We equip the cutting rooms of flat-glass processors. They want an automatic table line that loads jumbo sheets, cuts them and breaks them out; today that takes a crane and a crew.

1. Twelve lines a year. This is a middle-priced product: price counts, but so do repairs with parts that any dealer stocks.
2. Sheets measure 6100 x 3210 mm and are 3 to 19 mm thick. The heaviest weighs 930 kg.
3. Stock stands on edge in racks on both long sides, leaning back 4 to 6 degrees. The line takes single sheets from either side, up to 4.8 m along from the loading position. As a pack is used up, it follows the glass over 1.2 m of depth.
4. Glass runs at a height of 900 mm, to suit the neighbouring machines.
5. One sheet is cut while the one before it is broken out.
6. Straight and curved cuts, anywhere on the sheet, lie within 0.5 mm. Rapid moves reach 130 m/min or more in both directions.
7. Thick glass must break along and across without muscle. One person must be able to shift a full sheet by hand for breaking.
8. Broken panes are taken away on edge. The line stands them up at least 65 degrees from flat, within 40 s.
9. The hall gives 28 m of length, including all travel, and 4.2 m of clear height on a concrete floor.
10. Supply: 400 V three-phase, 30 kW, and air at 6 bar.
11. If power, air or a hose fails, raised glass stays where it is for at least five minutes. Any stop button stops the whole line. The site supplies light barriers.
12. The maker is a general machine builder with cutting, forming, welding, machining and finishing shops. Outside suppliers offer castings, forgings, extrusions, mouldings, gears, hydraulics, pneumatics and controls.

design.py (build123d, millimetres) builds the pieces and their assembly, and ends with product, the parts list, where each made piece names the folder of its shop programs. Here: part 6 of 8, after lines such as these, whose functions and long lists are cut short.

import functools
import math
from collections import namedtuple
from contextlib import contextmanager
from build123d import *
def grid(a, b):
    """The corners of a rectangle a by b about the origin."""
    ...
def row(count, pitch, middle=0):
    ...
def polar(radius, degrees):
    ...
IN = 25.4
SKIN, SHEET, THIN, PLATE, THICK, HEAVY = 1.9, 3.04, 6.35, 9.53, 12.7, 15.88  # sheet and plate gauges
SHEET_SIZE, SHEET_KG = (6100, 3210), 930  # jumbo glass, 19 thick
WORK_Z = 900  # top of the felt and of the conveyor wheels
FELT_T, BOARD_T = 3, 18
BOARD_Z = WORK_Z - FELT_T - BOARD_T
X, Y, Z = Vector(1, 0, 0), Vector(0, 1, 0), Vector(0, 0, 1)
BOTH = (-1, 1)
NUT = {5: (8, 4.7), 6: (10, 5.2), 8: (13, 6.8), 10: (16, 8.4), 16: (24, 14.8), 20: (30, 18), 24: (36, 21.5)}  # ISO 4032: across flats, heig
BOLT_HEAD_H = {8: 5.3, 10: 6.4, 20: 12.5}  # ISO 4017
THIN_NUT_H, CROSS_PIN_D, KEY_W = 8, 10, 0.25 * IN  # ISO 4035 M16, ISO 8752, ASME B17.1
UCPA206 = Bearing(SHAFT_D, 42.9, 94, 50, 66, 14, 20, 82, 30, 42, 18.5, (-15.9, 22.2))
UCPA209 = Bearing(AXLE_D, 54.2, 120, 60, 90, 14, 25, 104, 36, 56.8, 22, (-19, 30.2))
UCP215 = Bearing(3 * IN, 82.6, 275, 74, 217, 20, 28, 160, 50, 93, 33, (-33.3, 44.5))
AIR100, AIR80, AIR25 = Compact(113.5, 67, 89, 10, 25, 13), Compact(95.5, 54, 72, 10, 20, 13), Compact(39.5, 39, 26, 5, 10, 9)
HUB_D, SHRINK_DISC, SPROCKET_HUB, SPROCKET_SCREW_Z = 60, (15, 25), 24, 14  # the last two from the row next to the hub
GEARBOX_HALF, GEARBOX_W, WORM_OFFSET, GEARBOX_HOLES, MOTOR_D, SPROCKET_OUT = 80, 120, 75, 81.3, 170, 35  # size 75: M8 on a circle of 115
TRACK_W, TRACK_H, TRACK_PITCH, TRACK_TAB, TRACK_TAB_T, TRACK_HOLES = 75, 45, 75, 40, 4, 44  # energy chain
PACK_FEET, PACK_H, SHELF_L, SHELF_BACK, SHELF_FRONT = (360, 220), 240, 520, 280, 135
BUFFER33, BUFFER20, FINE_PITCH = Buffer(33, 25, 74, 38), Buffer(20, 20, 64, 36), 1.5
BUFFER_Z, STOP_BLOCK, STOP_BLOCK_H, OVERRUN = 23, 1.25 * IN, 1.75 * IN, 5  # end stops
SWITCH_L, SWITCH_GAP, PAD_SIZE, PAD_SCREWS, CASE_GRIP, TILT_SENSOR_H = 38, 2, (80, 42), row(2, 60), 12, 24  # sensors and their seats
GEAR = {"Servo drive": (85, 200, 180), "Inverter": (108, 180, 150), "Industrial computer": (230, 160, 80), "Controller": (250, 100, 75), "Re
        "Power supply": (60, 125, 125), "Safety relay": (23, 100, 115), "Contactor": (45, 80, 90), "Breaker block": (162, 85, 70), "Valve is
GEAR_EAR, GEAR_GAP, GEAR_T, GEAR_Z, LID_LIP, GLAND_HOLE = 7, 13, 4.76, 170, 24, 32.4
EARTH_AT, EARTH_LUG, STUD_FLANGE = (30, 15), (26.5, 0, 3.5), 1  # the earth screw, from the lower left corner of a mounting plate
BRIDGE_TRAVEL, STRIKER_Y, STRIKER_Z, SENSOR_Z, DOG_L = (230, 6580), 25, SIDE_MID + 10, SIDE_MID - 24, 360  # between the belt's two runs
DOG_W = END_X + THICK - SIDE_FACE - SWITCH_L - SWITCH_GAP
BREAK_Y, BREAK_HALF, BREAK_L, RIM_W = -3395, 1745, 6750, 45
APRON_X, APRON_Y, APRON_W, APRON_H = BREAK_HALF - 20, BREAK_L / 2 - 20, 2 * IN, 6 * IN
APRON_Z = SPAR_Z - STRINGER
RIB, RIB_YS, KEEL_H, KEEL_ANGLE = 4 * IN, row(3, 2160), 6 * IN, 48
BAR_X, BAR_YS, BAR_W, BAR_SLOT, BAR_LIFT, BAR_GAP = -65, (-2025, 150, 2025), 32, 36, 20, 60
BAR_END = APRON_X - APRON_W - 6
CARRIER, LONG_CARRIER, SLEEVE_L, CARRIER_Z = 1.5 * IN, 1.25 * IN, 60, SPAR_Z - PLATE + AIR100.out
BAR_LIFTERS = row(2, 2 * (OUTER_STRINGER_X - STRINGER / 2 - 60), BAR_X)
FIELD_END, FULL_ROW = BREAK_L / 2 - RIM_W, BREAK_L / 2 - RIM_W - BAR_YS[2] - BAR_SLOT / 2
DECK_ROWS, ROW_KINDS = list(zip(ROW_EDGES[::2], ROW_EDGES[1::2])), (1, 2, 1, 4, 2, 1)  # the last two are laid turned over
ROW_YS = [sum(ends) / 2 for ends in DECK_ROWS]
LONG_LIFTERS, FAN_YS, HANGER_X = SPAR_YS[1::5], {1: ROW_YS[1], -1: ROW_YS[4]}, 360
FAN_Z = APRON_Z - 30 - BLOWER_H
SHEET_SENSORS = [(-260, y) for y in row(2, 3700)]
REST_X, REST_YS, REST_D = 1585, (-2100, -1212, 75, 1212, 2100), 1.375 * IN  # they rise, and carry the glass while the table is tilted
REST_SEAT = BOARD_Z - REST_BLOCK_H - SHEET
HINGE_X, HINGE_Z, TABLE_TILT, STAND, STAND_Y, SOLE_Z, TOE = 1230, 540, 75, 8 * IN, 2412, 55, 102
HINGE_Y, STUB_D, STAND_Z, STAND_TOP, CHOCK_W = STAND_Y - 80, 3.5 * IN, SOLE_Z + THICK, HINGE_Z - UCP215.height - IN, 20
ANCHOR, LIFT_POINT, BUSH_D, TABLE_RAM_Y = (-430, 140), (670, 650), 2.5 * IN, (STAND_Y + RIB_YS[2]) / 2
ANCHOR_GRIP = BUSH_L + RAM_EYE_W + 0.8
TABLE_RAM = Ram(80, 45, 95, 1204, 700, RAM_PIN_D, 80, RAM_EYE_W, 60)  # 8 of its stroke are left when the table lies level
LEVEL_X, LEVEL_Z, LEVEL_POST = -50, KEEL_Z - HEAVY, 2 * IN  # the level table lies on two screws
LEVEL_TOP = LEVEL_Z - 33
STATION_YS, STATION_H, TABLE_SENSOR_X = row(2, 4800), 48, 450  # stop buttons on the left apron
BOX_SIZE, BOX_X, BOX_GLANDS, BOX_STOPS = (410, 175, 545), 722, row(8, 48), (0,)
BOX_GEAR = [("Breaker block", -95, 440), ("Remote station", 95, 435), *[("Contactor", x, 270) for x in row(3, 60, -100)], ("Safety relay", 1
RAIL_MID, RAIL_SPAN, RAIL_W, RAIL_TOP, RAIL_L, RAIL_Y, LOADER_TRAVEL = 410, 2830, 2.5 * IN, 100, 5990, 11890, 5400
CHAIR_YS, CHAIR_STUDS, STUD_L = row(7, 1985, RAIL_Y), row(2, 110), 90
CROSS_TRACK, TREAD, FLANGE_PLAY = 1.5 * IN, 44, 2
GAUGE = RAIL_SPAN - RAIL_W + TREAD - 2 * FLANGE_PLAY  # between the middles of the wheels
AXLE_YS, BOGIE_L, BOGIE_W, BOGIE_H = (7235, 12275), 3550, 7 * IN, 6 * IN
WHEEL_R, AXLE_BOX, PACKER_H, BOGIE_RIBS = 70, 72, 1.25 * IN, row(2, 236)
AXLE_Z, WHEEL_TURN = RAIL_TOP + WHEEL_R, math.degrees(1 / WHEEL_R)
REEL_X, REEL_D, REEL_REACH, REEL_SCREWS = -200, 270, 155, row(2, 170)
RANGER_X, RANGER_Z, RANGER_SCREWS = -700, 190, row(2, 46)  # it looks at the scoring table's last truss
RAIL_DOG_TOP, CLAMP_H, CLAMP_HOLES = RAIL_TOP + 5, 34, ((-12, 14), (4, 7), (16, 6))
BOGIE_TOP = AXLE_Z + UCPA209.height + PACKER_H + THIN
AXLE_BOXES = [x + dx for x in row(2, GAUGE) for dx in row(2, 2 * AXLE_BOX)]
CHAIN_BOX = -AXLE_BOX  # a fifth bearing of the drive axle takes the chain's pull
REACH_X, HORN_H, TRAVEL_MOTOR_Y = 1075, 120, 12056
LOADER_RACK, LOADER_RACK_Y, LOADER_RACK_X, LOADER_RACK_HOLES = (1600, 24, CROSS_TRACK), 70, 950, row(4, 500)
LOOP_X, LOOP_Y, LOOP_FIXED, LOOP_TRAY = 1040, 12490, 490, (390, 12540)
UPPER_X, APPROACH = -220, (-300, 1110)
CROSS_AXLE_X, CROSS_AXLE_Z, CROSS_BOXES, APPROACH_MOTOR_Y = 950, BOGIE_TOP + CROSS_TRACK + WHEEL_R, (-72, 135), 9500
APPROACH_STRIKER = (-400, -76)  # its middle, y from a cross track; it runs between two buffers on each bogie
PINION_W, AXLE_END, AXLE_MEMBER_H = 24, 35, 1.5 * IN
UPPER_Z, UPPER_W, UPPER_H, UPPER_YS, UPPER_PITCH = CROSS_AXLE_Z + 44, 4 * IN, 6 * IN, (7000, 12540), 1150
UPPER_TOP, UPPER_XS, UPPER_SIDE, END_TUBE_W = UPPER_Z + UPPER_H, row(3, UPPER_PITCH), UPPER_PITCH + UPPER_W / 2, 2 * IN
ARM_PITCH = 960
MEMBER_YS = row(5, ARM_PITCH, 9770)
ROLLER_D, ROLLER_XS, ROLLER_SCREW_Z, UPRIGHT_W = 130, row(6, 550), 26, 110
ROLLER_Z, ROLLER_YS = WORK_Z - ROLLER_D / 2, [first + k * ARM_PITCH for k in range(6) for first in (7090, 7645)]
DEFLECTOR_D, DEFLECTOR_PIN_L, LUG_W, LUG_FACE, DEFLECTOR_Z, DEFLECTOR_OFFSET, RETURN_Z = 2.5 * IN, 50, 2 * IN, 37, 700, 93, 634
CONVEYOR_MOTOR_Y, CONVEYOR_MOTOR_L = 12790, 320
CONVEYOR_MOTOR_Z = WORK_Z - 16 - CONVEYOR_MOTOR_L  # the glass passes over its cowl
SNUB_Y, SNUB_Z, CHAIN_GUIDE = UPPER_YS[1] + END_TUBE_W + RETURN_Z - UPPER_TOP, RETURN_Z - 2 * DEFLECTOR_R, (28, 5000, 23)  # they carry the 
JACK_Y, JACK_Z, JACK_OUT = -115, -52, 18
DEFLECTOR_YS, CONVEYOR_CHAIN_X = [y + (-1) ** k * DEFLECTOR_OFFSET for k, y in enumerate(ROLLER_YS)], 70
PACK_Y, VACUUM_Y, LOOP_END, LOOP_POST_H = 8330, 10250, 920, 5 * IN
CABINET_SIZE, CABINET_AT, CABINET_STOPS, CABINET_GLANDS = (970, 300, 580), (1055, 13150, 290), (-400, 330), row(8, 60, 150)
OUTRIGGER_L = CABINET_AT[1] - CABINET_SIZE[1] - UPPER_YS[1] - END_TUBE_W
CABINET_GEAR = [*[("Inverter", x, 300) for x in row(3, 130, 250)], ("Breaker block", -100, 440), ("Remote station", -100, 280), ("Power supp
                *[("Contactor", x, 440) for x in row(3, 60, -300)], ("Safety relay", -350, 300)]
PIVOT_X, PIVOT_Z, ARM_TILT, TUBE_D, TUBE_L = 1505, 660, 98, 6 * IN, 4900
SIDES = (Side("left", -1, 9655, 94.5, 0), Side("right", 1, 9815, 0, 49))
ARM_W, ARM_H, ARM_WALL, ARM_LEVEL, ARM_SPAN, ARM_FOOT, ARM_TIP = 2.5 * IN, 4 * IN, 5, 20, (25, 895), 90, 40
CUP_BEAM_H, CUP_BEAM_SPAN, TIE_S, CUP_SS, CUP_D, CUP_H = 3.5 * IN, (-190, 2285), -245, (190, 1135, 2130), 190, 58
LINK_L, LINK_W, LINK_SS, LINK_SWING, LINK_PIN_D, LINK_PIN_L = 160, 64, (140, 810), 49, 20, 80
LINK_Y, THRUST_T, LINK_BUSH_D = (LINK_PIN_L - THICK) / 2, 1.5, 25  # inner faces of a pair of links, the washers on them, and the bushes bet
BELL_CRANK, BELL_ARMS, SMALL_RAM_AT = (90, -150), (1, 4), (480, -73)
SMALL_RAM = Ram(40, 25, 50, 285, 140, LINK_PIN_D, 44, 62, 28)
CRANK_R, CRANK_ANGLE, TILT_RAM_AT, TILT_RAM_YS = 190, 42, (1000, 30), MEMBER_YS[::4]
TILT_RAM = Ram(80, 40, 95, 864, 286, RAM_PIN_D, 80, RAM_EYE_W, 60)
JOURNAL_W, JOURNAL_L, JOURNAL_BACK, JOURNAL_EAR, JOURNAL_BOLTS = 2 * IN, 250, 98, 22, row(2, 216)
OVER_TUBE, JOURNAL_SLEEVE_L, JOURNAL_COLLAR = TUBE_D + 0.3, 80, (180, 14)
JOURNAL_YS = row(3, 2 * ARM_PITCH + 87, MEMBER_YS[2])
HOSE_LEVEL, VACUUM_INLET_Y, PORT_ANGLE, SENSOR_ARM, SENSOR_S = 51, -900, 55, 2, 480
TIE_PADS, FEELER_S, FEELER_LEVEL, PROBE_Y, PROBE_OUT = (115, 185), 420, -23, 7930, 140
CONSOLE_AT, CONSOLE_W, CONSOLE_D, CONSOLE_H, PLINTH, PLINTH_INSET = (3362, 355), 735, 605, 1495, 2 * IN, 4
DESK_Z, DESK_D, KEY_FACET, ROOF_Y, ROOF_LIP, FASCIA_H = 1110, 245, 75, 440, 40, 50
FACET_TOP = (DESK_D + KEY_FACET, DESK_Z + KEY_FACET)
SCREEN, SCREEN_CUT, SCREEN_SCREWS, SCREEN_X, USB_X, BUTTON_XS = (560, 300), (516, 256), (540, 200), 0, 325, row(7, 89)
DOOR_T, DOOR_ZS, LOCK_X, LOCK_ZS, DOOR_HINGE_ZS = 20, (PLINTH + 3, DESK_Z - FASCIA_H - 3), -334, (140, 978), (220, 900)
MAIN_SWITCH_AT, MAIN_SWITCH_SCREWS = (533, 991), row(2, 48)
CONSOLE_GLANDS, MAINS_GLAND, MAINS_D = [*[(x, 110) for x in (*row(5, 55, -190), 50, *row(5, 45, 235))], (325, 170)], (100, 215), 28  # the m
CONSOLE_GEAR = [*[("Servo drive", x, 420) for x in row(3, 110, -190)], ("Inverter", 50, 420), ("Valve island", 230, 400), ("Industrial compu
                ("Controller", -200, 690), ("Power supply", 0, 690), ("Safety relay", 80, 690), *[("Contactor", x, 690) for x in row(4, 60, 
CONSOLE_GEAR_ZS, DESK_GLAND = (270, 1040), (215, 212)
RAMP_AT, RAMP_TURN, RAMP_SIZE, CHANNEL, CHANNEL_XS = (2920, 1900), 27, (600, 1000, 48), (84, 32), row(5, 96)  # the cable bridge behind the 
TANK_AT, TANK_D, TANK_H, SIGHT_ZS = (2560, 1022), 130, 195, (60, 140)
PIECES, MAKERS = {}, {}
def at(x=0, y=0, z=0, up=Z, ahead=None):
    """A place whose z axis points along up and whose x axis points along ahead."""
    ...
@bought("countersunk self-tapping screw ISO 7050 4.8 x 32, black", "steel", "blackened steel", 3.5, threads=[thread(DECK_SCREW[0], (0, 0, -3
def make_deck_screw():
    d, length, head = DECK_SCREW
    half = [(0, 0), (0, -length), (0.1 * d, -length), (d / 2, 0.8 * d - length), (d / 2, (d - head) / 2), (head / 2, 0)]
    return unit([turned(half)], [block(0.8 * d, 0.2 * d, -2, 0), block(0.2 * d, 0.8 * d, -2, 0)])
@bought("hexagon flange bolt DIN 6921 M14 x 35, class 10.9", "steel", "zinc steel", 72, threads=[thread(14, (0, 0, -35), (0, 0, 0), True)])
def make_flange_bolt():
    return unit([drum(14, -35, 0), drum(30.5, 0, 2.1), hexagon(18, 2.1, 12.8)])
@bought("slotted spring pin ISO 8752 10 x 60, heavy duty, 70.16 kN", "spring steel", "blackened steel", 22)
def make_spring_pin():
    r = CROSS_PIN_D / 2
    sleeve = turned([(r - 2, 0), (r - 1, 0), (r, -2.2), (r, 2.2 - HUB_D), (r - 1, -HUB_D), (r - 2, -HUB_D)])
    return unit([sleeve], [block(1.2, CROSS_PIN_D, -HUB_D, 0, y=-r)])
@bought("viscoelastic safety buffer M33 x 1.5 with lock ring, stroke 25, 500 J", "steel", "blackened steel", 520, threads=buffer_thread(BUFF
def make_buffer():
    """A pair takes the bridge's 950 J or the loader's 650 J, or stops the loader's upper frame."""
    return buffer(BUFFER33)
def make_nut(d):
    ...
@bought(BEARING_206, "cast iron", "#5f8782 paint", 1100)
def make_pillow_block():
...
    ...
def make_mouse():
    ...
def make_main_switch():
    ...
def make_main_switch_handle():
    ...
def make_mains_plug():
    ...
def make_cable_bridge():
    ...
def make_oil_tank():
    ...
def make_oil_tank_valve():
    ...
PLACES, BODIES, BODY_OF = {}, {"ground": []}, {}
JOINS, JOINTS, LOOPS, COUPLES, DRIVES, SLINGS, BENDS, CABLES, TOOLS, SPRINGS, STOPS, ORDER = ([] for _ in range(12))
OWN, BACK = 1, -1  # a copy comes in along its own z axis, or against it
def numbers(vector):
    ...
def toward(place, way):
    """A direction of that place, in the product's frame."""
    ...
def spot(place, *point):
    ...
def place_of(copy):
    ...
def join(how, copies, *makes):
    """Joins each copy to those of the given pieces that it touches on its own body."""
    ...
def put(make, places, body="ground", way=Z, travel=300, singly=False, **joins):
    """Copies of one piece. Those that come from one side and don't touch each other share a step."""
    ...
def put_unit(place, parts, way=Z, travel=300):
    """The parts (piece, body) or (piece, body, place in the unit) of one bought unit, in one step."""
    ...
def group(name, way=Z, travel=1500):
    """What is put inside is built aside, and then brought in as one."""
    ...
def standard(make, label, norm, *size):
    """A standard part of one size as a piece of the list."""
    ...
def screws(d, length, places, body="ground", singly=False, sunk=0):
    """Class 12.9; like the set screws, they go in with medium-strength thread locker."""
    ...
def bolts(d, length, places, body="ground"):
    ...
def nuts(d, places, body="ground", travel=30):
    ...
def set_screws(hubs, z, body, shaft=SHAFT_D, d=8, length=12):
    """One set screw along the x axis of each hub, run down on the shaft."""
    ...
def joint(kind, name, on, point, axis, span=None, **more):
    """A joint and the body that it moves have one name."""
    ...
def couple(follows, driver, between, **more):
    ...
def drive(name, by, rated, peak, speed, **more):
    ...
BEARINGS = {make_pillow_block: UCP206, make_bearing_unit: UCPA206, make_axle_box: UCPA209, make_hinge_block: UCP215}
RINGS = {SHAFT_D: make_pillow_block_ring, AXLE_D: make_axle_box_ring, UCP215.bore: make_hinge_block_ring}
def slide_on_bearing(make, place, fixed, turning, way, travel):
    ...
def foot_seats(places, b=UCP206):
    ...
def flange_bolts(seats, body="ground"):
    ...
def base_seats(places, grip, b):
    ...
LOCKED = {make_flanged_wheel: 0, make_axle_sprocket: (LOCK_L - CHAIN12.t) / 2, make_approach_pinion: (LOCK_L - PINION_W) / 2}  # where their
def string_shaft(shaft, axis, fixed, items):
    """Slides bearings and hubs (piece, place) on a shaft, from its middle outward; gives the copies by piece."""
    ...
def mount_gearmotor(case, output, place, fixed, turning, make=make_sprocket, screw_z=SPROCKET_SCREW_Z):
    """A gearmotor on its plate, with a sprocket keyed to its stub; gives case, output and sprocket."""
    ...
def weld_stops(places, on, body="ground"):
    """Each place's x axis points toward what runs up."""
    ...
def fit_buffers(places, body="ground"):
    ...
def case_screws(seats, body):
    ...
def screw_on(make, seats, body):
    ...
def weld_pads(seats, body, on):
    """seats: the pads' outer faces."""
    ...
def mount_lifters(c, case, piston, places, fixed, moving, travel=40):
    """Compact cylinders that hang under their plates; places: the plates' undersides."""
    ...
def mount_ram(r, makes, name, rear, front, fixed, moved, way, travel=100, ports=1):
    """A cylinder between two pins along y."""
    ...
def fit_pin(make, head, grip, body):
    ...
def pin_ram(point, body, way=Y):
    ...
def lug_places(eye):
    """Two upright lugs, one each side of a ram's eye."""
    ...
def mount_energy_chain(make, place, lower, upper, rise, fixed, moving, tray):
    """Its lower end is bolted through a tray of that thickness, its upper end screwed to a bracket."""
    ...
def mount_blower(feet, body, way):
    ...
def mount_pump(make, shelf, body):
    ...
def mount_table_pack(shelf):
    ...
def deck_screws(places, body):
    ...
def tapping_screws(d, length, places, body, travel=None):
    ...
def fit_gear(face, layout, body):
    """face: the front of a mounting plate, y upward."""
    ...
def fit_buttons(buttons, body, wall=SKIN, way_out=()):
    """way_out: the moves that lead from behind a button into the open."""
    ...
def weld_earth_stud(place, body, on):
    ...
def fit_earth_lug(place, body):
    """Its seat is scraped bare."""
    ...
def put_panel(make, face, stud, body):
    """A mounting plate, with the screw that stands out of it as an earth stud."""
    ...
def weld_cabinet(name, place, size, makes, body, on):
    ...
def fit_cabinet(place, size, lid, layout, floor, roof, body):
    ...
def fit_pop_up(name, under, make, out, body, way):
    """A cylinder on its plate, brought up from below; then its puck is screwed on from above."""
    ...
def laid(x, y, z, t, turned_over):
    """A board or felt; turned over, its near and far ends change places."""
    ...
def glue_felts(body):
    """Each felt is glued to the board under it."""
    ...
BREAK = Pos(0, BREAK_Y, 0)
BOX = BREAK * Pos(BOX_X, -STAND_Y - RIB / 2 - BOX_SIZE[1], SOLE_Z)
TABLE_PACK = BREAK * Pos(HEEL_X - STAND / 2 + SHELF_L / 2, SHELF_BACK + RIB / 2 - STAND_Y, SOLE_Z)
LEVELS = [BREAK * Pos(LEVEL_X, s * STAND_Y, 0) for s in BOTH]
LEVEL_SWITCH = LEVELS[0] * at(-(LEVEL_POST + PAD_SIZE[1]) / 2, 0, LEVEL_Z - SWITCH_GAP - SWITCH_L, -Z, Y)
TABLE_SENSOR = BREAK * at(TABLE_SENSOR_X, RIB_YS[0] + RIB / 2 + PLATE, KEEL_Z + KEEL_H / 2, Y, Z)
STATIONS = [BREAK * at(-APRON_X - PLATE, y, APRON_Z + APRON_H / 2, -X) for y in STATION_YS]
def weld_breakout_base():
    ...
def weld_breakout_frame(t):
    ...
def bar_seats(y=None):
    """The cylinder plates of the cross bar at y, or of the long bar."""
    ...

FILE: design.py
def fit_breaking_bars(t):
    for k, y in enumerate(BAR_YS):
        name = f"cross bar {k + 1}"
        drive(name, mount_lifters(AIR100, make_bar_cylinder, make_bar_cylinder_rod, bar_seats(y), t, name), 7100, 9000, 100)  # the heaviest sheet asks 6600
        put(make_cross_carrier, BREAK * Pos(0, y, CARRIER_Z), name)
        screws(12, 20, [BREAK * Pos(x, y, CARRIER_Z + 3) for x in BAR_LIFTERS], name)
        for s, make in zip(BOTH, (make_left_cross_bar, make_right_cross_bar)):
            put(make, BREAK * Pos(run_out(s, BAR_GAP, BAR_END)[1], y, CARRIER_Z + CARRIER), name)
        tapping_screws(4.8, 50, [BREAK * at(x, y, CARRIER_Z, -Z) for x in CROSS_BAR_SCREWS], name, 150)
        joint("slide", name, t, bar_seats(y)[0].position, Z, (0, BAR_LIFT))
    name, z = "long bar", CARRIER_Z + SLEEVE_L
    drive(name, mount_lifters(AIR100, make_bar_cylinder, make_bar_cylinder_rod, bar_seats(), t, name), 14200, 18000, 100)
    put(make_rod_sleeve, [BREAK * Pos(BAR_X, y, z - SLEEVE_L / 2) for y in LONG_LIFTERS], name)
    with group("long carrier"):
        put(make_long_carrier, [BREAK * at(BAR_X, s * LONG_CARRIER_L / 2, z, Z, Y * s) for s in BOTH], name, weld=make_long_carrier)
    screws(12, 80, [BREAK * Pos(BAR_X, y, z + 3) for y in LONG_LIFTERS], name)
    put(make_long_bar, [BREAK * at(BAR_X, y, z + LONG_CARRIER, Z, Y) for y in row(2, LONG_BAR_L)], name)
    tapping_screws(4.8, 50, [BREAK * at(BAR_X, y, z, -Z) for middle in row(2, LONG_BAR_L) for y in bar_screws(LONG_BAR_L, middle)], name, 200)
    joint("slide", name, t, bar_seats()[0].position, Z, (0, BAR_LIFT))

def lay_breakout_deck(t):
    panels = [(s, k, BREAK * Pos(run_out(s, BAR_SLOT / 2, BREAK_HALF - RIM_W)[1], ROW_YS[k], BOARD_Z)) for s in BOTH for k in range(len(DECK_ROWS))]
    piece = lambda s, k, layer: MAKERS[f"{'Right' if s > 0 else 'Left'} row {ROW_KINDS[k]} {layer}"]
    for s, k, place in panels:
        put(piece(s, k, "board"), place * laid(0, 0, 0, BOARD_T, k > 3), t)
    deck_screws([place * Pos(x, y, BOARD_T) for s, k, place in panels for x, y in field(s, k)[2]], t)
    for s, k, place in panels:
        put(piece(s, k, "felt"), place * laid(0, 0, BOARD_T, FELT_T, k > 3), t)
    glue_felts(t)
    boards = list(dict.fromkeys(piece(s, k, "board") for s, k, _ in panels))
    put(make_side_rim, [BREAK * Pos(x, y, APRON_Z + APRON_H) for x, y in grid(2 * BREAK_HALF - RIM_W, FIELD_END)], t, glue=boards)
    put(make_end_rim, [BREAK * at(0, s * FIELD_END, APRON_Z + APRON_H, Z, X * s) for s in BOTH], t, glue=boards)
    fit_buttons([(make_sheet_sensor, BREAK * Pos(x, y, BOARD_Z + BOARD_T)) for x, y in SHEET_SENSORS], t, BOARD_T, [X * -60, Z * -80, Y * 200, Z * -120])


def build_breakout():
    t, blocks = "table tilt", [BREAK * at(HINGE_X, s * HINGE_Y, HINGE_Z, Y * s, X * -s) for s in BOTH]
    weld_breakout_base()
    mount_table_pack(TABLE_PACK)
    fit_cabinet(BOX, BOX_SIZE, make_box_lid, BOX_GEAR, BOX_GLANDS, BOX_STOPS, "ground")
    for k, place in enumerate(LEVELS, 1):
        with group(f"level screw {k}", Z, 50):
            screw, = bolts(20, 50, place * Pos(0, 0, LEVEL_Z - BOLT_HEAD_H[20]))
            nuts(20, place * at(0, 0, LEVEL_TOP + NUT[20][1], -Z), travel=50)
        STOPS.append({"joint": t, "at": 0, "between": [f"Striker plate-{k}", screw]})
    put(make_proximity_switch, LEVEL_SWITCH, way=[Z * -SWITCH_L, Y * 100])
    joint("hinge", t, "ground", blocks[0].position, Y, (0, TABLE_TILT))
    for s in BOTH:
        rear, front = (spot(BREAK, x, s * TABLE_RAM_Y, z) for x, z in (ANCHOR, LIFT_POINT))
        ram = mount_ram(TABLE_RAM, (make_table_ram, make_table_ram_rod), "table ram", rear, front, "ground", t, Z, 300)
        fit_pin(make_anchor_pin, BREAK * at(ANCHOR[0], s * (STAND_Y + RIB / 2), ANCHOR[1], Y * -s), ANCHOR_GRIP, "ground")
    with group("tilting frame"):
        weld_breakout_frame(t)
        for place in blocks:
            slide_on_bearing(make_hinge_block, place, "ground", t, OWN, 90)
        for s, y in FAN_YS.items():
            mount_blower(BREAK * at(BAR_X, y, FAN_Z, Z, X * s), t, Y * s)
        screw_on(make_tilt_sensor, [TABLE_SENSOR], t)
        screw_on(make_stop_station, STATIONS, t)
        put(make_stop_button, [place * Pos(0, 0, STATION_H) for place in STATIONS], t, OWN, 50)
    bolts(20, 50, foot_seats(blocks, UCP215))
    for s in BOTH:
        fit_pin(make_anchor_pin, BREAK * at(LIFT_POINT[0], s * (RIB_YS[2] - RIB / 2), LIFT_POINT[1], Y * s), ANCHOR_GRIP, t)
    drive(t, ram, 45000, 53000, 2.3)  # two cylinders on a lever of 335; they take 6.8 l, so 33 s
    TOOLS.append({"on": "Lifting rib-2", "at": numbers(spot(BREAK, REST_X - (REST_D + SHEET_SIZE[1]) / 2, 0, WORK_Z)), "payload_kg": SHEET_KG})
    for k, y in enumerate(REST_YS):
        under, past_rib = BREAK * Pos(REST_X, y, REST_SEAT), math.copysign(40, min((y - rib for rib in RIB_YS), key=abs))
        way = [Z * -25, X * -120, Y * past_rib, Z * -400] if k % 2 == 0 else -Z
        fit_pop_up(f"sheet rest {k + 1}", under, make_sheet_rest, 0, t, way)
    fit_breaking_bars(t)
    lay_breakout_deck(t)


RAILS, UPPER = Pos(RAIL_MID, 0, 0), Pos(UPPER_X, 0, 0)
CABINET = UPPER * at(*CABINET_AT, Z, -X)
SHELVES = [UPPER * at(UPPER_W / 2 - 8 - SHELF_BACK, y, UPPER_Z - PLATE, Z, Y) for y in (PACK_Y, VACUUM_Y)]
LOADER_LOOP = RAILS * Pos(LOOP_X, LOOP_Y, BOGIE_TOP)
REEL = RAILS * at(REEL_X, AXLE_YS[0] + BOGIE_W / 2, AXLE_Z, Y)
RANGER = RAILS * at(RANGER_X, AXLE_YS[0] - BOGIE_W / 2, RANGER_Z, -Y)
RAIL_SWITCH = RAILS * at(-(RAIL_SPAN + RAIL_W + PLATE) / 2, AXLE_YS[0] + (BOGIE_W + PAD_SIZE[1]) / 2, RAIL_DOG_TOP + SWITCH_GAP + SWITCH_L)
APPROACH_STOPS = [at(x + APPROACH_STRIKER[0] + s * (LUG_W + OVERRUN + BUFFER33.reach + STOP_BLOCK / 2), y + APPROACH_STRIKER[1], BOGIE_TOP, Z, X * -s) for y in AXLE_YS for s, x in zip(BOTH, APPROACH)]
TRAVEL_DRIVE = RAILS * at(-SPROCKET_OUT, TRAVEL_MOTOR_Y, AXLE_Z, X, -Y)
APPROACH_DRIVE = UPPER * at(CROSS_AXLE_X, APPROACH_MOTOR_Y, CROSS_AXLE_Z, Y, -X)
CONVEYOR_DRIVE = UPPER * at(CONVEYOR_CHAIN_X + SPROCKET_OUT, CONVEYOR_MOTOR_Y, CONVEYOR_MOTOR_Z, -X, Z)
JACK = UPPER * at(CONVEYOR_CHAIN_X + SPROCKET_OUT, CONVEYOR_MOTOR_Y + JACK_Y, CONVEYOR_MOTOR_Z + JACK_Z, Y)


def pivot_place(side, y):
    """On the pivot, x pointing inward."""
    return UPPER * at(side.sign * PIVOT_X, y, PIVOT_Z, Z, X * -side.sign)


def arm_place(side, y):
    return pivot_place(side, y) * Rot(0, -side.tilt, 0)


def link_place(side, y, s):
    return arm_place(side, y) * Pos(s, 0, ARM_LEVEL) * Rot(0, side.swing, 0)


def beam_place(side, y):
    h, s = polar(LINK_L, side.swing)
    return arm_place(side, y) * Pos(s, 0, ARM_LEVEL + h)


def sensor_seats(side):
    """On an arm, for its tilt, and on one of its links, for the cups' lift."""
    y = arm_ys(side)[SENSOR_ARM]
    return arm_place(side, y) * at(SENSOR_S, ARM_W / 2 + PLATE, ARM_LEVEL, Y), link_place(side, y, LINK_SS[0]) * at(0, LINK_Y + THICK, LINK_L / 2, Y, Z)


def build_rails():
    chairs, z = [RAILS * Pos(x, y, 0) for x in row(2, RAIL_SPAN) for y in CHAIR_YS], RAIL_TOP - RAIL_W
    studs = [chair * Pos(x, 0, 0) for chair in chairs for x in CHAIR_STUDS]
    put(make_rail_sole, chairs)
    put(make_rail_stud, [stud * Pos(0, 0, STUD_L) for stud in studs], travel=30)
    put(make_thin_nut, [stud * Pos(0, 0, z - THICK - THIN_NUT_H) for stud in studs], travel=STUD_L)
    put(make_rail_chair, [chair * Pos(0, 0, z - THICK) for chair in chairs], travel=STUD_L)
    nuts(16, [stud * Pos(0, 0, z) for stud in studs], travel=STUD_L)
    put(make_floor_rail, [RAILS * Pos(x, RAIL_Y + y, z) for x, y in grid(RAIL_SPAN, RAIL_L)], weld=[make_rail_chair, make_floor_rail])
    ends, gap = (AXLE_YS[0], AXLE_YS[1] + LOADER_TRAVEL), (BOGIE_W + STOP_BLOCK) / 2 + HEAVY + BUFFER33.reach + OVERRUN
    stops = [RAILS * at(x, y + s * gap, RAIL_TOP, Z, Y * -s) for x in row(2, RAIL_SPAN) for s, y in zip(BOTH, ends)]
    weld_stops(stops, make_floor_rail)
    inward = DOG_L / 2 - OVERRUN - BUFFER33.stroke
    dogs = [RAIL_SWITCH * at(PLATE / 2, y, -SWITCH_L - SWITCH_GAP - DOG_W / 2, -X) for y in (inward, LOADER_TRAVEL - inward)]
    put(make_switch_dog, dogs, way=OWN, weld=make_floor_rail)
    fit_buffers(stops)


def build_carriage():
    t, found, box_xs = "travel", {}, dict(zip(AXLE_YS, (AXLE_BOXES, [*AXLE_BOXES, CHAIN_BOX])))
    with group("carriage"):
        put(make_near_bogie, RAILS * at(0, AXLE_YS[0], BOGIE_TOP, -Z), t)
        put(make_carriage_beam, [RAILS * Pos(x, sum(AXLE_YS) / 2, BOGIE_TOP - BOGIE_H) for x in row(2, 2 * REACH_X)], t, weld=make_near_bogie)
        put(make_far_bogie, RAILS * at(0, AXLE_YS[1], BOGIE_TOP, -Z), t, weld=make_carriage_beam)
        bogies = [make_near_bogie, make_far_bogie]
        put(make_bogie_end, [RAILS * at(x - s * THICK / 2, y, BOGIE_TOP, X * s, Y * s) for x in row(2, BOGIE_L + THICK) for s, y in zip(BOTH, AXLE_YS)], t, weld=bogies)  # horns outward: the tie tubes pass between them
        put(make_bogie_rib, [RAILS * at(x + dx - PLATE / 2, y, AXLE_Z, X) for y in AXLE_YS for x in row(2, GAUGE) for dx in BOGIE_RIBS], t, -Z, weld=bogies)
        put(make_striker_plate, [RAILS * at(x, y + s * BOGIE_W / 2, BOGIE_TOP - 0.75 * BOGIE_H, Y * s) for s, y in zip(BOTH, AXLE_YS) for x in row(2, GAUGE)], t, OWN, weld=bogies)
        weld_pads([RAIL_SWITCH], t, make_near_bogie)
        put(make_cross_track, [RAILS * Pos(0, y, BOGIE_TOP) for y in AXLE_YS], t, weld=bogies)
        weld_stops(APPROACH_STOPS, bogies, t)
        put(make_axle_packer, [RAILS * Pos(x, y, AXLE_Z + UCPA209.height) for y in AXLE_YS for x in box_xs[y]], t, -Z, weld=bogies)
        put(make_loop_tray, RAILS * Pos(0, LOOP_Y, BOGIE_TOP - THIN), t, Y, weld=make_far_bogie)
        put(make_travel_motor_plate, RAILS * at(-SPROCKET_OUT, TRAVEL_MOTOR_Y, AXLE_Z, X), t, -Y, weld=make_far_bogie)
        for name, y in zip(("idle axle", "drive axle"), AXLE_YS):
            boxes, hubs = [RAILS * at(x, y, AXLE_Z, X, -Y) for x in box_xs[y]], [RAILS * at(s * GAUGE / 2, y, AXLE_Z, X * s, -Z) for s in BOTH]
            sprockets = [RAILS * at(0, y, AXLE_Z, X, -Z)] * (name == "drive axle")
            with group(name + " set", -Z, 250):
                shaft, = put(make_travel_axle, RAILS * Pos(0, y, AXLE_Z), name)
                found = string_shaft(shaft, X, t, [*[(make_axle_box, p) for p in boxes], *[(make_flanged_wheel, p) for p in hubs], *[(make_axle_sprocket, p) for p in sprockets]])
            screws(14, 60, base_seats(boxes, PACKER_H + THIN, UCPA209), t)
            joint("hinge", name, t, spot(RAILS, 0, y, AXLE_Z), X)
        motor = mount_gearmotor(make_travel_gearmotor, make_travel_gearmotor_shaft, TRAVEL_DRIVE, t, "travel motor", make_travel_sprocket)
        chain, = put(make_travel_chain, RAILS * at(0, 0, AXLE_Z, X), t, "threaded")
        put(make_cable_reel, REEL, t, OWN)
        screws(8, 25, [REEL * Pos(x, 0, 10) for x in REEL_SCREWS], t)
        nuts(8, [REEL * at(x, 0, -THIN, -Z) for x in REEL_SCREWS], t, 15)
        put(make_travel_sensor, RANGER, t, OWN)
        screws(4, 30, [RANGER * Pos(x, 0, 24) for x in RANGER_SCREWS], t)
        put(make_proximity_switch, RAIL_SWITCH, t, OWN, 40)
        fit_buffers(APPROACH_STOPS, t)
        racks = [RAILS * Pos(LOADER_RACK_X, y + LOADER_RACK_Y, BOGIE_TOP) for y in AXLE_YS]
        put(make_approach_rack, racks, t)
        screws(8, 25, [place * at(x, 0, -THIN, -Z) for place in racks for x in LOADER_RACK_HOLES], t)
    joint("slide", t, "ground", spot(RAILS, GAUGE / 2, AXLE_YS[1], RAIL_TOP), Y, (0, LOADER_TRAVEL), lifts_off=True)
    couple("drive axle", t, [found[make_flanged_wheel][0], "Floor rail-2"], friction=True, ratio=-WHEEL_TURN)
    couple("travel motor", "drive axle", [motor[2], found[make_axle_sprocket][0]], belt=chain)
    drive(t, motor[:2], 3200, 6400, 510, brake=True)  # 230 N m x 0.97 on a radius of 70; 30 m/min


def weld_upper_frame(u):
    frame = [make_upper_beam]
    put(make_upper_end_tube, UPPER * Pos(0, UPPER_YS[0] - END_TUBE_W / 2, UPPER_Z), u)
    put(make_upper_beam, [UPPER * Pos(x, sum(UPPER_YS) / 2, UPPER_Z) for x in UPPER_XS], u, weld=make_upper_end_tube)
    put(make_upper_end_tube, UPPER * Pos(0, UPPER_YS[1] + END_TUBE_W / 2, UPPER_Z), u, weld=frame)
    put(make_cross_member, [UPPER * Pos(s * UPPER_PITCH / 2, y, UPPER_Z) for y in MEMBER_YS for s in BOTH], u, weld=frame)
    put(make_axle_member, [UPPER * at(s * UPPER_PITCH / 2, y + dy, CROSS_AXLE_Z + UCPA209.height, Z, X * s) for y in AXLE_YS for dy in CROSS_BOXES for s in BOTH], u, weld=frame)
    put(make_bearing_upright, [box * at(0, -UCPA206.height, 0, -Y, Z * toward(box, X).Z * -1) for k in range(len(ROLLER_YS)) for box in conveyor_boxes(k)], u, weld=frame)
    put(make_deflector_lug, [UPPER * Pos(LUG_FACE - IN / 2, y, UPPER_TOP) for y in DEFLECTOR_YS], u, weld=frame)
    put(make_deflector_lug, UPPER * Pos(LUG_FACE - IN / 2, ROLLER_YS[0], UPPER_TOP), u, weld=frame)
    put(make_deflector_lug, UPPER * at(LUG_FACE - IN / 2, UPPER_YS[1] + END_TUBE_W, SNUB_Z, Y), u, Y, weld=make_upper_end_tube)
    strikers = [UPPER * at(x, y + APPROACH_STRIKER[1], CROSS_AXLE_Z + UCPA209.height, -Z, Y) for y in AXLE_YS for x in row(2, LUG_W, APPROACH_STRIKER[0])]
    put(make_deflector_lug, strikers, u, -Z, weld=[make_axle_member, make_deflector_lug])  # two side by side meet a bogie's buffers
    guide = UPPER * Pos(CONVEYOR_CHAIN_X, UPPER_YS[1] + END_TUBE_W - CHAIN_GUIDE[1] / 2, UPPER_TOP)
    put(make_chain_guide, guide, u, weld=[make_cross_member, make_upper_end_tube])  # its strip is drawn out for welding
    put(make_approach_motor_plate, UPPER * at(CROSS_AXLE_X, APPROACH_MOTOR_Y + PLATE, CROSS_AXLE_Z, -Y), u, -X, weld=frame)
    put(make_conveyor_motor_plate, UPPER * at(CONVEYOR_CHAIN_X + SPROCKET_OUT - PLATE, CONVEYOR_MOTOR_Y, CONVEYOR_MOTOR_Z, X), u, Y, weld=make_upper_end_tube)
    put(make_jack_lug, JACK, u, X, weld=make_conveyor_motor_plate)
    put(make_pump_shelf, SHELVES, u, -Z, weld=frame)
    put(make_outrigger, [UPPER * Pos(x, UPPER_YS[1] + END_TUBE_W + OUTRIGGER_L / 2, UPPER_Z) for x in (UPPER_PITCH - 450, UPPER_PITCH)], u, Y, weld=make_upper_end_tube)
    weld_cabinet("loader cabinet", CABINET, CABINET_SIZE, (make_cabinet_shell, make_cabinet_side, make_cabinet_panel), u, make_outrigger)
    put(make_loop_post, UPPER * Pos(LOOP_END - TRACK_TAB / 2, UPPER_YS[1] + END_TUBE_W - LOOP_POST_L / 2, UPPER_TOP), u, weld=make_upper_end_tube)
    pivots = [pivot_place(side, y) for side in SIDES for y in JOURNAL_YS]
    put(make_journal_cheek, [pivot * at(0, y, 0, -Y) for pivot in pivots for y in (JOURNAL_W / 2, PLATE - JOURNAL_W / 2)], u, weld=frame)
    put(make_journal_pad, [pivot * at(JOURNAL_BACK, 0, 0, X) for pivot in pivots], u, BACK, weld=make_journal_cheek)
    put(make_ram_lug, [lug for side in SIDES for y in TILT_RAM_YS for lug in lug_places(pivot_place(side, y) * Pos(TILT_RAM_AT[0], 0, TILT_RAM_AT[1]))], u, weld=make_cross_member)


def fit_cross_wheels(u):
    for name, x, tracks in (("near stub axle", -CROSS_AXLE_X, AXLE_YS[:1]), ("far stub axle", -CROSS_AXLE_X, AXLE_YS[1:]), ("approach shaft", CROSS_AXLE_X, AXLE_YS)):
        on_shaft = lambda offsets: [UPPER * at(x, y + dy, CROSS_AXLE_Z, Y) for y in tracks for dy in offsets]
        boxes, pinions = on_shaft(CROSS_BOXES), on_shaft([LOADER_RACK_Y] * (x > 0))
        hubs = [UPPER * at(x, y, CROSS_AXLE_Z, Y if y == AXLE_YS[0] else -Y) * Pos(0, 0, (TREAD - CROSS_TRACK - FLANGE_PLAY) / 2) for y in tracks]  # flanges outward
        with group(name + " set", -Z, 300):
            shaft, = put(make_approach_shaft if pinions else make_stub_axle, UPPER * Pos(x, (tracks[0] + tracks[-1] + sum(CROSS_BOXES)) / 2, CROSS_AXLE_Z), name)
            if pinions:
                motor = put_unit(APPROACH_DRIVE, [(make_approach_gearmotor, u), (make_approach_gearmotor_output, name)], -Y, 2450)
                JOINS.append([motor[1], shaft, "press"])  # slid on, and then pressed by its shrink disc
            string_shaft(shaft, Y, u, [*[(make_axle_box, p) for p in boxes], *[(make_flanged_wheel, p) for p in hubs], *[(make_approach_pinion, p) for p in pinions]])
        screws(14, 60, base_seats(boxes, AXLE_MEMBER_H, UCPA209), u)
        joint("hinge", name, u, hubs[0].position, Y)
    couple("approach shaft", u, ["Approach pinion-1", "Approach rack-1"], unit=True, ratio=WHEEL_TURN)
    screws(8, 25, [APPROACH_DRIVE * Pos(x, y, PLATE) for x, y in grid(GEARBOX_HOLES, GEARBOX_HOLES)], u)
    drive(u, motor, 2900, 5800, 170, brake=True)  # 210 N m x 0.97 on a pitch radius of 70; 10 m/min


TUBE_ENDS = [at(0, s * TUBE_L / 2, 0, Y * s) for s in BOTH]
VACUUM_PORT, VACUUM_INLET = Pos(TIE_S, 0, 0) * Rot(0, 90 - PORT_ANGLE, 0) * Pos(0, 0, TUBE_D / 2), at(TUBE_D / 2, VACUUM_INLET_Y, 0, X, Z)


def arm_ys(side):
    return row(6, ARM_PITCH, side.y)


def press_bushes(tubes, level, body, make):
    put(make_link_bush, [place * at(s, 0, level, Y) for place in tubes for s in LINK_SS], body, OWN, 70, press=make)


def fit_limit_switch(place, parts, body):
    JOINS.append([*put_unit(place, [(make, body) for make in parts], toward(place, X), 60), "press"])
    case_screws([place], body)


def weld_arms(side, tilt):
    """The collars of the two outer journals locate the tube."""
    sleeves = [UPPER * at(side.sign * PIVOT_X, y, PIVOT_Z, way) * Pos(0, 0, -JOURNAL_W / 2 - JOURNAL_COLLAR[1] - play) for y, way, play in zip(JOURNAL_YS, (-Y, Y, Y), (0.5, 5, 0.5))]
    put(make_torque_tube, arm_place(side, side.y), tilt)
    put(make_journal_sleeve, sleeves[1], tilt, OWN, 2700, weld=make_torque_tube)
    for way, y in zip((-Y, Y), TILT_RAM_YS):
        put(make_tilt_crank, sorted(lug_places(arm_place(side, y) * Rot(0, -CRANK_ANGLE, 0)), key=lambda p: p.position.dot(way)), tilt, way, 800, weld=make_torque_tube)
    put(make_journal_sleeve, sleeves[::2], tilt, OWN, 800, weld=make_torque_tube)
    put(make_tube_cap, [arm_place(side, side.y) * end for end in TUBE_ENDS], tilt, OWN, weld=make_torque_tube)
    for make, on in ((make_arm_foot, make_torque_tube), (make_arm, make_arm_foot)):
        put(make, [arm_place(side, y) for y in arm_ys(side)], tilt, toward(arm_place(side, 0), X), weld=on)
    for make, y, way in ((make_plain_arm_lug, -ARM_W / 2, OWN), (make_tapped_arm_lug, ARM_W / 2 + THICK, BACK)):
        put(make, [arm_place(side, arm_ys(side)[k]) * at(SMALL_RAM_AT[0], y, SMALL_RAM_AT[1], -Y) for k in BELL_ARMS], tilt, way, 50, weld=make_arm)
    weld_pads(sensor_seats(side)[:1], tilt, make_arm)
    if side.sign > 0:
        bracket = arm_place(side, PROBE_Y) * at(-TUBE_D / 2 - PROBE_OUT, 0, -THIN / 2, Z, -X)
        put(make_probe_bracket, bracket, tilt, toward(bracket, X), 50, weld=make_torque_tube)
        fit_limit_switch(bracket * Pos(0, 0, THIN), (make_rack_probe, make_rack_probe_plunger), tilt)
    press_bushes([arm_place(side, y) for y in arm_ys(side)], ARM_LEVEL, tilt, make_arm)


def weld_cup_frame(side, cups):
    tie, beams = beam_place(side, side.y) * Pos(TIE_S, 0, 0), [beam_place(side, y) for y in arm_ys(side)[::-side.sign]]
    tube, = put(make_tie_tube, tie, cups)
    put(make_tube_cap, [tie * end for end in TUBE_ENDS], cups, OWN, weld=make_tie_tube)
    put(make_cup_beam_foot, beams, cups, toward(tie, X), weld=make_tie_tube)
    put(make_cup_beam, beams, cups, toward(tie, X), weld=make_cup_beam_foot)
    feeler = beams[0] * at(FEELER_S, -ARM_W / 2 - PLATE, FEELER_LEVEL, -Y)
    weld_pads([feeler], cups, make_cup_beam)
    put(make_tie_pad, [place * Pos(TIE_S, 0, 0) * Rot(0, 90 - angle, 0) * Pos(0, 0, TUBE_D / 2) for place in beams for angle in TIE_PADS], cups, OWN, 50, weld=make_tie_tube)
    press_bushes(beams, 0, cups, make_cup_beam)
    put(make_vacuum_elbow, [place * VACUUM_PORT for place in beams], cups, OWN, 20)
    put(make_holding_valve, tie * VACUUM_INLET, cups, OWN, 20)
    put(make_vacuum_cup, [place * Pos(s, 0, CUP_BEAM_H / 2) for place in beams for s in CUP_SS], cups, OWN, 110)
    put(make_thin_nut, [place * at(s, 0, -CUP_BEAM_H / 2, -Z) for place in beams for s in CUP_SS], cups, OWN, 20)
    fit_limit_switch(feeler, (make_glass_feeler, make_glass_feeler_rod), cups)
    TOOLS.append({"on": tube, "at": numbers(spot(tie, SHEET_SIZE[1] / 2, 0, CUP_BEAM_H / 2 + CUP_H)), "payload_kg": SHEET_KG})


def fit_link_pins(heads, body):
    put(make_link_pin, heads, body, OWN, 105)
    put(make_thin_nut, [head * at(0, 0, -LINK_PIN_L - THICK, -Z) for head in heads], body, OWN, 20)

def link_cup_frame(side, tilt, cups):
    lower, lift, axis, under = side.name + " lower links", side.name + " cup lift", toward(pivot_place(side, 0), -Y), toward(arm_place(side, 0), -Z)
    for k, y in enumerate(arm_ys(side)):
        for name, s in zip((lower, lift), LINK_SS):
            bell, place = k in BELL_ARMS and name == lift, link_place(side, y, s)
            cheeks = (make_plain_bell_crank, make_tapped_bell_crank) if bell else (make_plain_link, make_tapped_link)
            put(cheeks[0], place * at(0, -LINK_Y, 0, -Y), name, OWN, 30)
            put(cheeks[1], place * at(0, LINK_Y + THICK, 0, -Y), name, BACK, 30)
            located = LINK_EYES if k == BELL_ARMS[0] else LINK_EYES[1:]  # the cup frame is located at one arm, and floats at the others
            put(make_thrust_washer, [place * at(x, end * LINK_Y, z, Y * -end) for x, z in located for end in BOTH], name, toward(place, X), 90, glue=list(cheeks))
            if bell:
                rear, front = arm_place(side, y) * Pos(SMALL_RAM_AT[0], 0, SMALL_RAM_AT[1]), spot(place, BELL_CRANK[0], 0, BELL_CRANK[1])
                ram = mount_ram(SMALL_RAM, (make_small_ram, make_small_ram_rod), side.name + " small ram", rear.position, front, tilt, name, under, 100, side.sign)
                fit_link_pins([rear * at(0, ARM_W / 2 - LINK_PIN_L, 0, -Y)], tilt)
            fit_link_pins([place * at(x, -LINK_Y - THICK, z, -Y) for x, z in LINK_EYES + [BELL_CRANK] * bell], name)
    for seat, body in zip(sensor_seats(side), (tilt, lower)):
        screw_on(make_tilt_sensor, [seat], body)
    low, high = (link_place(side, arm_ys(side)[BELL_ARMS[0]], s) for s in LINK_SS)
    joint("hinge", lower, tilt, low.position, axis)
    joint("hinge", lift, tilt, high.position, axis, (side.swing - LINK_SWING, side.swing))
    joint("hinge", cups, lift, spot(high, 0, 0, LINK_L), axis)
    LOOPS.append({"between": [lower, cups], "at": numbers(spot(low, 0, 0, LINK_L)), "axis": numbers(axis)})
    drive(lift, ram, 4800, 6000, 20)  # two cylinders on a lever of 150


def fit_arms(side, u):
    tilt, cups, journals = side.name + " tilt", side.name + " cups", [pivot_place(side, y) * at(up=-Y) for y in JOURNAL_YS]
    joint("hinge", tilt, u, journals[0].position, toward(journals[0], Z), (-side.tilt, ARM_TILT - side.tilt))
    with group(side.name + " arms", Z, 700):
        weld_arms(side, tilt)
        for s, make in zip(BOTH, (make_journal_body, make_journal_cap)):
            halves = [place * at(0, 0, -JOURNAL_W / 2, Z, Y * s) for place in journals]
            shells, housings = (put(half, halves, u, X * s * side.sign, 100) for half in (make_journal_shell, make))
            JOINS.extend([*pair, "glue"] for pair in zip(shells, housings))  # retaining compound
        with group(side.name + " cup frame", toward(arm_place(side, 0), Z), 500):
            weld_cup_frame(side, cups)
        link_cup_frame(side, tilt, cups)
    screws(14, 140, [place * at(JOURNAL_BACK + HEAVY, z, 0, X) for place in journals for z in JOURNAL_BOLTS], u, singly=True)
    for y, way in zip(TILT_RAM_YS, (-Y, Y)):
        rear, front = spot(pivot_place(side, y), TILT_RAM_AT[0], 0, TILT_RAM_AT[1]), spot(arm_place(side, y) * Rot(0, -CRANK_ANGLE, 0), CRANK_R, 0, 0)
        ram = mount_ram(TILT_RAM, (make_tilt_ram, make_tilt_ram_rod), side.name + " tilt ram", rear, front, u, tilt, Z, 300, -side.sign)
        pin_ram(rear, u, way)
        pin_ram(front, tilt, way)
    drive(tilt, ram, 18000, 22700, 7)  # two cylinders on a lever of 142; they take 2.9 l, so 14 s


def conveyor_boxes(k):
    """The bearings of shaft k; their uprights stand on the side away from the arms, but for the last shaft's."""
    ahead = Z if k % 2 and k < len(ROLLER_YS) - 1 else -Z
    return [UPPER * at(x, ROLLER_YS[k], ROLLER_Z, X, ahead) for x in UPPER_XS]


def fit_conveyor(u):
    guides = [UPPER * at(LUG_FACE + DEFLECTOR_PIN_L / 2, y, z, X) for y, z in [(ROLLER_YS[0], RETURN_Z), (SNUB_Y, SNUB_Z), *[(y, DEFLECTOR_Z) for y in DEFLECTOR_YS]]]
    put(make_chain_deflector, guides, u)
    put(make_deflector_pin, [guide * Pos(0, 0, DEFLECTOR_PIN_L / 2) for guide in guides], u, X, 75)
    names, sprockets = [*[f"conveyor shaft {k}" for k in range(1, len(ROLLER_YS))], "conveyor"], []
    for k, (name, y) in enumerate(zip(names, ROLLER_YS)):
        hubs, driver = [UPPER * at(x, y, ROLLER_Z, X if x < ROLLER_XS[-1] else -X, Z) for x in ROLLER_XS], UPPER * at(CONVEYOR_CHAIN_X, y, ROLLER_Z, X, Z)
        with group(name + " set", Z, 300):
            shaft, = put(make_conveyor_shaft, UPPER * Pos(0, y, ROLLER_Z), name)
            sprockets += string_shaft(shaft, X, u, [*[(make_bearing_unit, p) for p in conveyor_boxes(k)], *[(make_conveyor_wheel, p) for p in hubs], (make_sprocket, driver)])[make_sprocket]
            set_screws(hubs, ROLLER_SCREW_Z, name)
            set_screws([driver], SPROCKET_SCREW_Z, name)
        flange_bolts(base_seats(conveyor_boxes(k), HEAVY, UCPA206), u)
        joint("hinge", name, u, spot(UPPER, 0, y, ROLLER_Z), X)
    motor = mount_gearmotor(make_conveyor_gearmotor, make_conveyor_gearmotor_shaft, CONVEYOR_DRIVE, u, "conveyor motor")
    chain, = put(make_conveyor_chain, UPPER * at(CONVEYOR_CHAIN_X, 0, 0, X), u, "threaded")
    with group("jack screw", -Y, 38):
        bolts(8, 60, JACK * at(JACK_OUT, 0, -JACK_Y - GEARBOX_HALF - 60, -Z), u)
        put(standard(make_nut, "Nut M", "ISO4032 M", 8), JACK * at(JACK_OUT, 0, 0, -Z), u, BACK, 50)
    for name, follower in [*zip(names[:-1], sprockets), ("conveyor motor", motor[2])]:
        couple(name, "conveyor", [follower, sprockets[-1]], belt=chain)
    drive("conveyor", motor[:2], 160, 320, 420)  # 70 rpm: 28 m/min


def build_loader():
    u = "approach"
    build_carriage()
    joint("slide", u, "travel", spot(UPPER, CROSS_AXLE_X, AXLE_YS[1], BOGIE_TOP + CROSS_TRACK), X, [x - UPPER_X for x in APPROACH], lifts_off=True)
    with group("upper frame"):
        weld_upper_frame(u)
        fit_cross_wheels(u)
    mount_pump(make_loader_power_pack, SHELVES[0], u)
    mount_pump(make_vacuum_pump, SHELVES[1], u)
    fit_cabinet(CABINET, CABINET_SIZE, make_cabinet_lid, CABINET_GEAR, CABINET_GLANDS, CABINET_STOPS, u)
    mount_energy_chain(make_loader_energy_chain, LOADER_LOOP, *LOADER_CHAIN, "travel", u, THIN)
    fit_conveyor(u)
    for side in SIDES:
        fit_arms(side, u)


CONSOLE = Pos(*CONSOLE_AT, 0)
CONSOLE_PANEL = CONSOLE * at(0, CONSOLE_D - GEAR_GAP - GEAR_T, 0, -Y)
CONSOLE_EARTH, DOOR_EARTH = CONSOLE_PANEL * Pos(*earth_hole(CONSOLE_W, CONSOLE_GEAR_ZS[0]), 0) * Rot(0, 0, -90), CONSOLE * at(220, SKIN + STUD_FLANGE, 560, Y, Z)
KEYS = CONSOLE * Pos(0, DESK_D + KEY_FACET / 2, DESK_Z + KEY_FACET / 2) * Rot(45, 0, 0)
FACET = CONSOLE * at(0, (ROOF_Y + FACET_TOP[0]) / 2, (CONSOLE_H + FACET_TOP[1]) / 2, Vector(0, FACET_TOP[1] - CONSOLE_H, ROOF_Y - FACET_TOP[0]).normalized())
MAIN_SWITCH = CONSOLE * at(CONSOLE_W / 2, *MAIN_SWITCH_AT, X)
KEYBOARD, MOUSE = CONSOLE * Pos(-30, 95, DESK_Z), CONSOLE * Pos(285, 90, DESK_Z)
RAMP = Pos(*RAMP_AT, 0) * Rot(0, 0, RAMP_TURN)
MAINS_PLUG = RAMP * at(CHANNEL_XS[-1], RAMP_SIZE[1] / 2 + 400, 55, Y)


def hang_console_door():
    d, hinges = "console door", [CONSOLE * Pos(CONSOLE_W / 2 + 6.5, DOOR_T - 0.5, z) for z in DOOR_HINGE_ZS]
    with group("door set", [X * 25, Y * -300]):
        door = put(make_console_door, CONSOLE * at(0, 0, 0, Y, Z), d)
        weld_earth_stud(DOOR_EARTH, d, make_console_door)
        fit_earth_lug(DOOR_EARTH, d)
        for name, z in zip(("lower lock", "upper lock"), LOCK_ZS):
            place = CONSOLE * at(LOCK_X, 0, z, -Y)
            parts = put_unit(place, [(make_lock_case, d), (make_lock_plug, name)], OWN, 30)
            put(make_panel_nut, place * at(0, 0, -SKIN, -Z), d, OWN, 30)
            put(make_lock_tongue, place * at(0, 0, -DOOR_T - SHEET, -Z), name, OWN, 20)
            screws(6, 12, place * at(0, 0, -DOOR_T - SHEET - 3, -Z), name)
            joint("hinge", name, d, place.position, Y, (0, 90), holds_by=parts)
    feet = [put_unit(hinge, [(make_hinge_foot, "ground"), (make_hinge_head, d)], X, 30)[0] for hinge in hinges]
    join("weld", feet, make_console_right_side)
    join("weld", door, make_hinge_head)
    joint("hinge", d, "ground", hinges[0].position, Z, (0, 215), after={"lower lock": 90, "upper lock": 90}, lifts_off=True)


def build_console():
    tubes, sides = [make_plinth_front, make_plinth_side], [make_console_left_side, make_console_right_side]
    for k in range(4):
        out = (CONSOLE_W if k % 2 else CONSOLE_D) / 2 - PLINTH_INSET - PLINTH / 2
        put(tubes[k % 2], CONSOLE * Pos(0, CONSOLE_D / 2, 0) * Rot(0, 0, 90 * k) * Pos(0, -out, 0), weld=[tubes[1 - k % 2]] * (k > 0))
    put(make_console_floor, CONSOLE * Pos(0, 0, PLINTH), weld=tubes)
    put(make_console_back, CONSOLE * at(0, CONSOLE_D, 0, -Y), weld=make_console_floor)
    put(make_console_roof, CONSOLE, weld=make_console_back)
    put(sides[0], CONSOLE * at(-CONSOLE_W / 2, 0, 0, X), way=-X, weld=[make_console_floor, make_console_back, make_console_roof])
    put(sides[1], CONSOLE * at(INSIDE_W / 2, 0, 0, X), way=X, weld=[make_console_floor, make_console_back, make_console_roof])
    with group("console mounting plate", -Y, 650):
        panel = put_panel(make_console_panel, CONSOLE_PANEL, CONSOLE_EARTH, "ground")
    join("weld", panel, *sides)
    put(make_console_desk, CONSOLE, way=-Y, travel=400, weld=sides)
    put(make_console_fascia, CONSOLE * at(0, SKIN, DESK_Z - (FASCIA_H + SKIN) / 2, -Y), way=OWN, weld=[*sides, make_console_desk])
    put(make_lock_strip, CONSOLE * at(8 - INSIDE_W / 2, DOOR_T + SHEET, sum(DOOR_ZS) / 2, -Y), way=OWN, weld=sides[0])
    fit_earth_lug(CONSOLE_EARTH, "ground")
    JOINS.append([*put_unit(FACET * Pos(SCREEN_X, 0, 0), [(make_monitor, "ground"), (make_monitor_screen, "ground")], OWN, 60), "glue"])
    screws(4, 8, [FACET * at(SCREEN_X + x, y, -SKIN, -Z) for x, y in grid(*SCREEN_SCREWS)])
    put_unit(MAIN_SWITCH, [(make_main_switch, "ground"), (make_main_switch_handle, "ground")], OWN, 80)
    screws(4, 8, [MAIN_SWITCH * at(0, y, -SKIN, -Z) for y in MAIN_SWITCH_SCREWS])
    buttons = (make_stop_button, make_black_button, make_green_button, make_green_button, make_red_button, make_selector, make_stop_button)
    fit_buttons([*[(make, KEYS * Pos(x, 0, 0)) for make, x in zip(buttons, BUTTON_XS)], (make_usb_socket, FACET * Pos(USB_X, 30, 0))], "ground", SKIN, [Z * -400, Y * -500])
    fit_gear(CONSOLE_PANEL, CONSOLE_GEAR, "ground")
    *entries, mains = [CONSOLE * at(x, CONSOLE_D, z, Y) for x, z in (*CONSOLE_GLANDS, MAINS_GLAND)]
    put(make_grommet, [*entries, CONSOLE * Pos(*DESK_GLAND, DESK_Z)], way=OWN, travel=10)
    put(make_mains_gland, mains, way=OWN, travel=15)
    put(make_gland_nut, mains * at(0, 0, -SKIN, -Z), way=OWN, travel=15)
    hang_console_door()
    put(make_keyboard, KEYBOARD, travel=40, rests=make_console_desk)
    put(make_mouse, MOUSE, travel=40, rests=make_console_desk)
    put(make_mains_plug, MAINS_PLUG)
    put(make_cable_bridge, RAMP)
    put(make_oil_tank, Pos(*TANK_AT, 0))
    put(make_oil_tank_valve, Pos(*TANK_AT, 0), travel=30)


# ======================================================================================================================
# Cables and hoses
# ======================================================================================================================
POWER, SERVO, SIGNAL, EARTH, AIR, OIL = "#4a4a4c rubber", "#6b6b6b rubber", "grey rubber", "#8fb03a plastic", "#0f7fd0 plastic", "black rubber"
BUNDLE = [Vector(7, 7, 7), Vector(7, -7, -7), Vector(-7, 7, -7), Vector(-7, -7, 7)]  # four side by side, whichever way they run
to = dict  # a move that changes only the coordinates named; r: the radius of the bend there
SENSOR_PLUG = (0, 33, TILT_SENSOR_H / 2), Y, 40
REST_PORT, REED_PLUG = (0, -27.7, -55), (-22.2, 0, -25)


def cable(d, finish, *route):
    """route: points and moves, each on the body that was named last. Corners are rounded."""
    body, stops = "ground", []
    for item in route:
        if isinstance(item, str):
            body = item
        elif isinstance(item, dict):
            stops.append((body, Vector(*[item.get(k, v) for k, v in zip("xyz", stops[-1][1])]), item.get("r", 4 * d)))
        else:
            stops.append((body, Vector(item), 4 * d))
    runs = [b[1] - a[1] for a, b in zip(stops, stops[1:])]
    through = [(stops[0][0], stops[0][1], runs[0])]
    for k, (body, corner, radius) in enumerate(stops[1:-1]):
        before, after = runs[k], runs[k + 1]
        back = min(radius * math.tan(math.radians(before.get_angle(after) / 2)), before.length / (2 if k else 1), after.length / (2 if k + 2 < len(runs) else 1))
        through += [(body, corner - before.normalized() * back, before), (body, corner + after.normalized() * back, after)]
    through.append((stops[-1][0], stops[-1][1], runs[-1]))
    kept = [stop for stop, previous in zip(through, [None, *through]) if not previous or (stop[1] - previous[1]).length > 0.5]
    CABLES.append({"d": d, "finish": finish, "through": [[body, numbers(point), numbers(way.normalized())] for body, point, way in kept]})


def plug_in(place, point, way, lead=60):
    """The last two points of a way that ends on a terminal; way points out of it."""
    place = place_of(place) if isinstance(place, str) else place
    return [spot(place, Vector(point) + way * lead), spot(place, Vector(point))]


def front(copy, dx=0, out=225):
    """To the front of a piece of switchgear."""
    depth = GEAR[copy.rpartition("-")[0]][2]
    return plug_in(copy, (dx, 10, depth), Z, out - depth)


def gear_in(layout, name, n=1):
    """The nth of that name in a cabinet; the cabinets are fitted in this order."""
    layouts = [BOX_GEAR, CABINET_GEAR, CONSOLE_GEAR]
    return f"{name}-{n + sum(item[0] == name for earlier in layouts[:layouts.index(layout)] for item in earlier)}"


def wire_gear(layout, out, *links):
    """links: diameter, source, and what it feeds: one copy, or all of a name."""
    for d, source, *names in links:
        fed = [copy for name in names for copy in [gear_in(layout, name, n + 1) for n in range(sum(item[0] == name for item in layout))] or [name]]
        for copy, dx in zip(fed, row(len(fed), 0.7 * GEAR[source.rpartition("-")[0]][0] / len(fed))):
            cable(d, POWER if d > 6 else SIGNAL, BODY_OF[source], *front(source, dx, out)[::-1], *front(copy, 8 - 1.5 * d, out))


def earth(stud):
    return plug_in(stud * Pos(0, 0, 1), EARTH_LUG, X, 35)


def through_chain(place, lower, upper, rise, moving, side):
    loop = [dict(zip("xyz", spot(place, rise / 2, side, z + TRACK_H / 2)), r=rise / 2) for z in (0, rise)]
    return [spot(place, -lower - 5, side, TRACK_H / 2), *loop, moving, spot(place, -upper - 5, side, rise + TRACK_H / 2)]


def gearmotor_terminals(place, hand=1):
    return plug_in(place, (GEARBOX_HALF + 85, hand * WORM_OFFSET, -(GEARBOX_W + MOTOR_D) / 2 - 35), -Z)


def under_ramp(d, x):
    return [spot(RAMP, x, y, d / 2) for y in row(2, RAMP_SIZE[1] + 160)]


def leave_console(d, gland, source, dx=0, depth=32):
    """From a piece of switchgear, through a grommet and the cable bridge to the side of the scoring table."""
    (x, z), copy = CONSOLE_GLANDS[gland], gear_in(CONSOLE_GEAR, *source)
    start = spot(CONSOLE_PANEL, x + dx, place_of(copy).position.Z - GEAR[source[0]][1] / 2, depth)
    inside = [*front(copy, 0, depth)[::-1], to(x=start.X, z=start.Z)] if depth > GEAR[source[0]][2] else [start]
    back, lane = CONSOLE_AT[1] + CONSOLE_D, row(3, 26, CHANNEL_XS[gland // 3])[gland % 3]
    return [*inside, to(z=z), to(y=back + 35), to(y=back + 150, z=d / 2), *under_ramp(d, lane + dx), to(x=2450, y=2520 + 35 * gland + 2 * dx)]


def enter_cabinet(place, size, x, copy, dx, below, out):
    """From under a grommet to a piece of switchgear."""
    return [spot(place, x + dx, size[1] / 2, -below), spot(place, x + dx, size[1] / 2, 70), spot(place, x + dx, size[1] - GEAR_GAP - GEAR_T - out, 160), *front(copy, dx, out)]
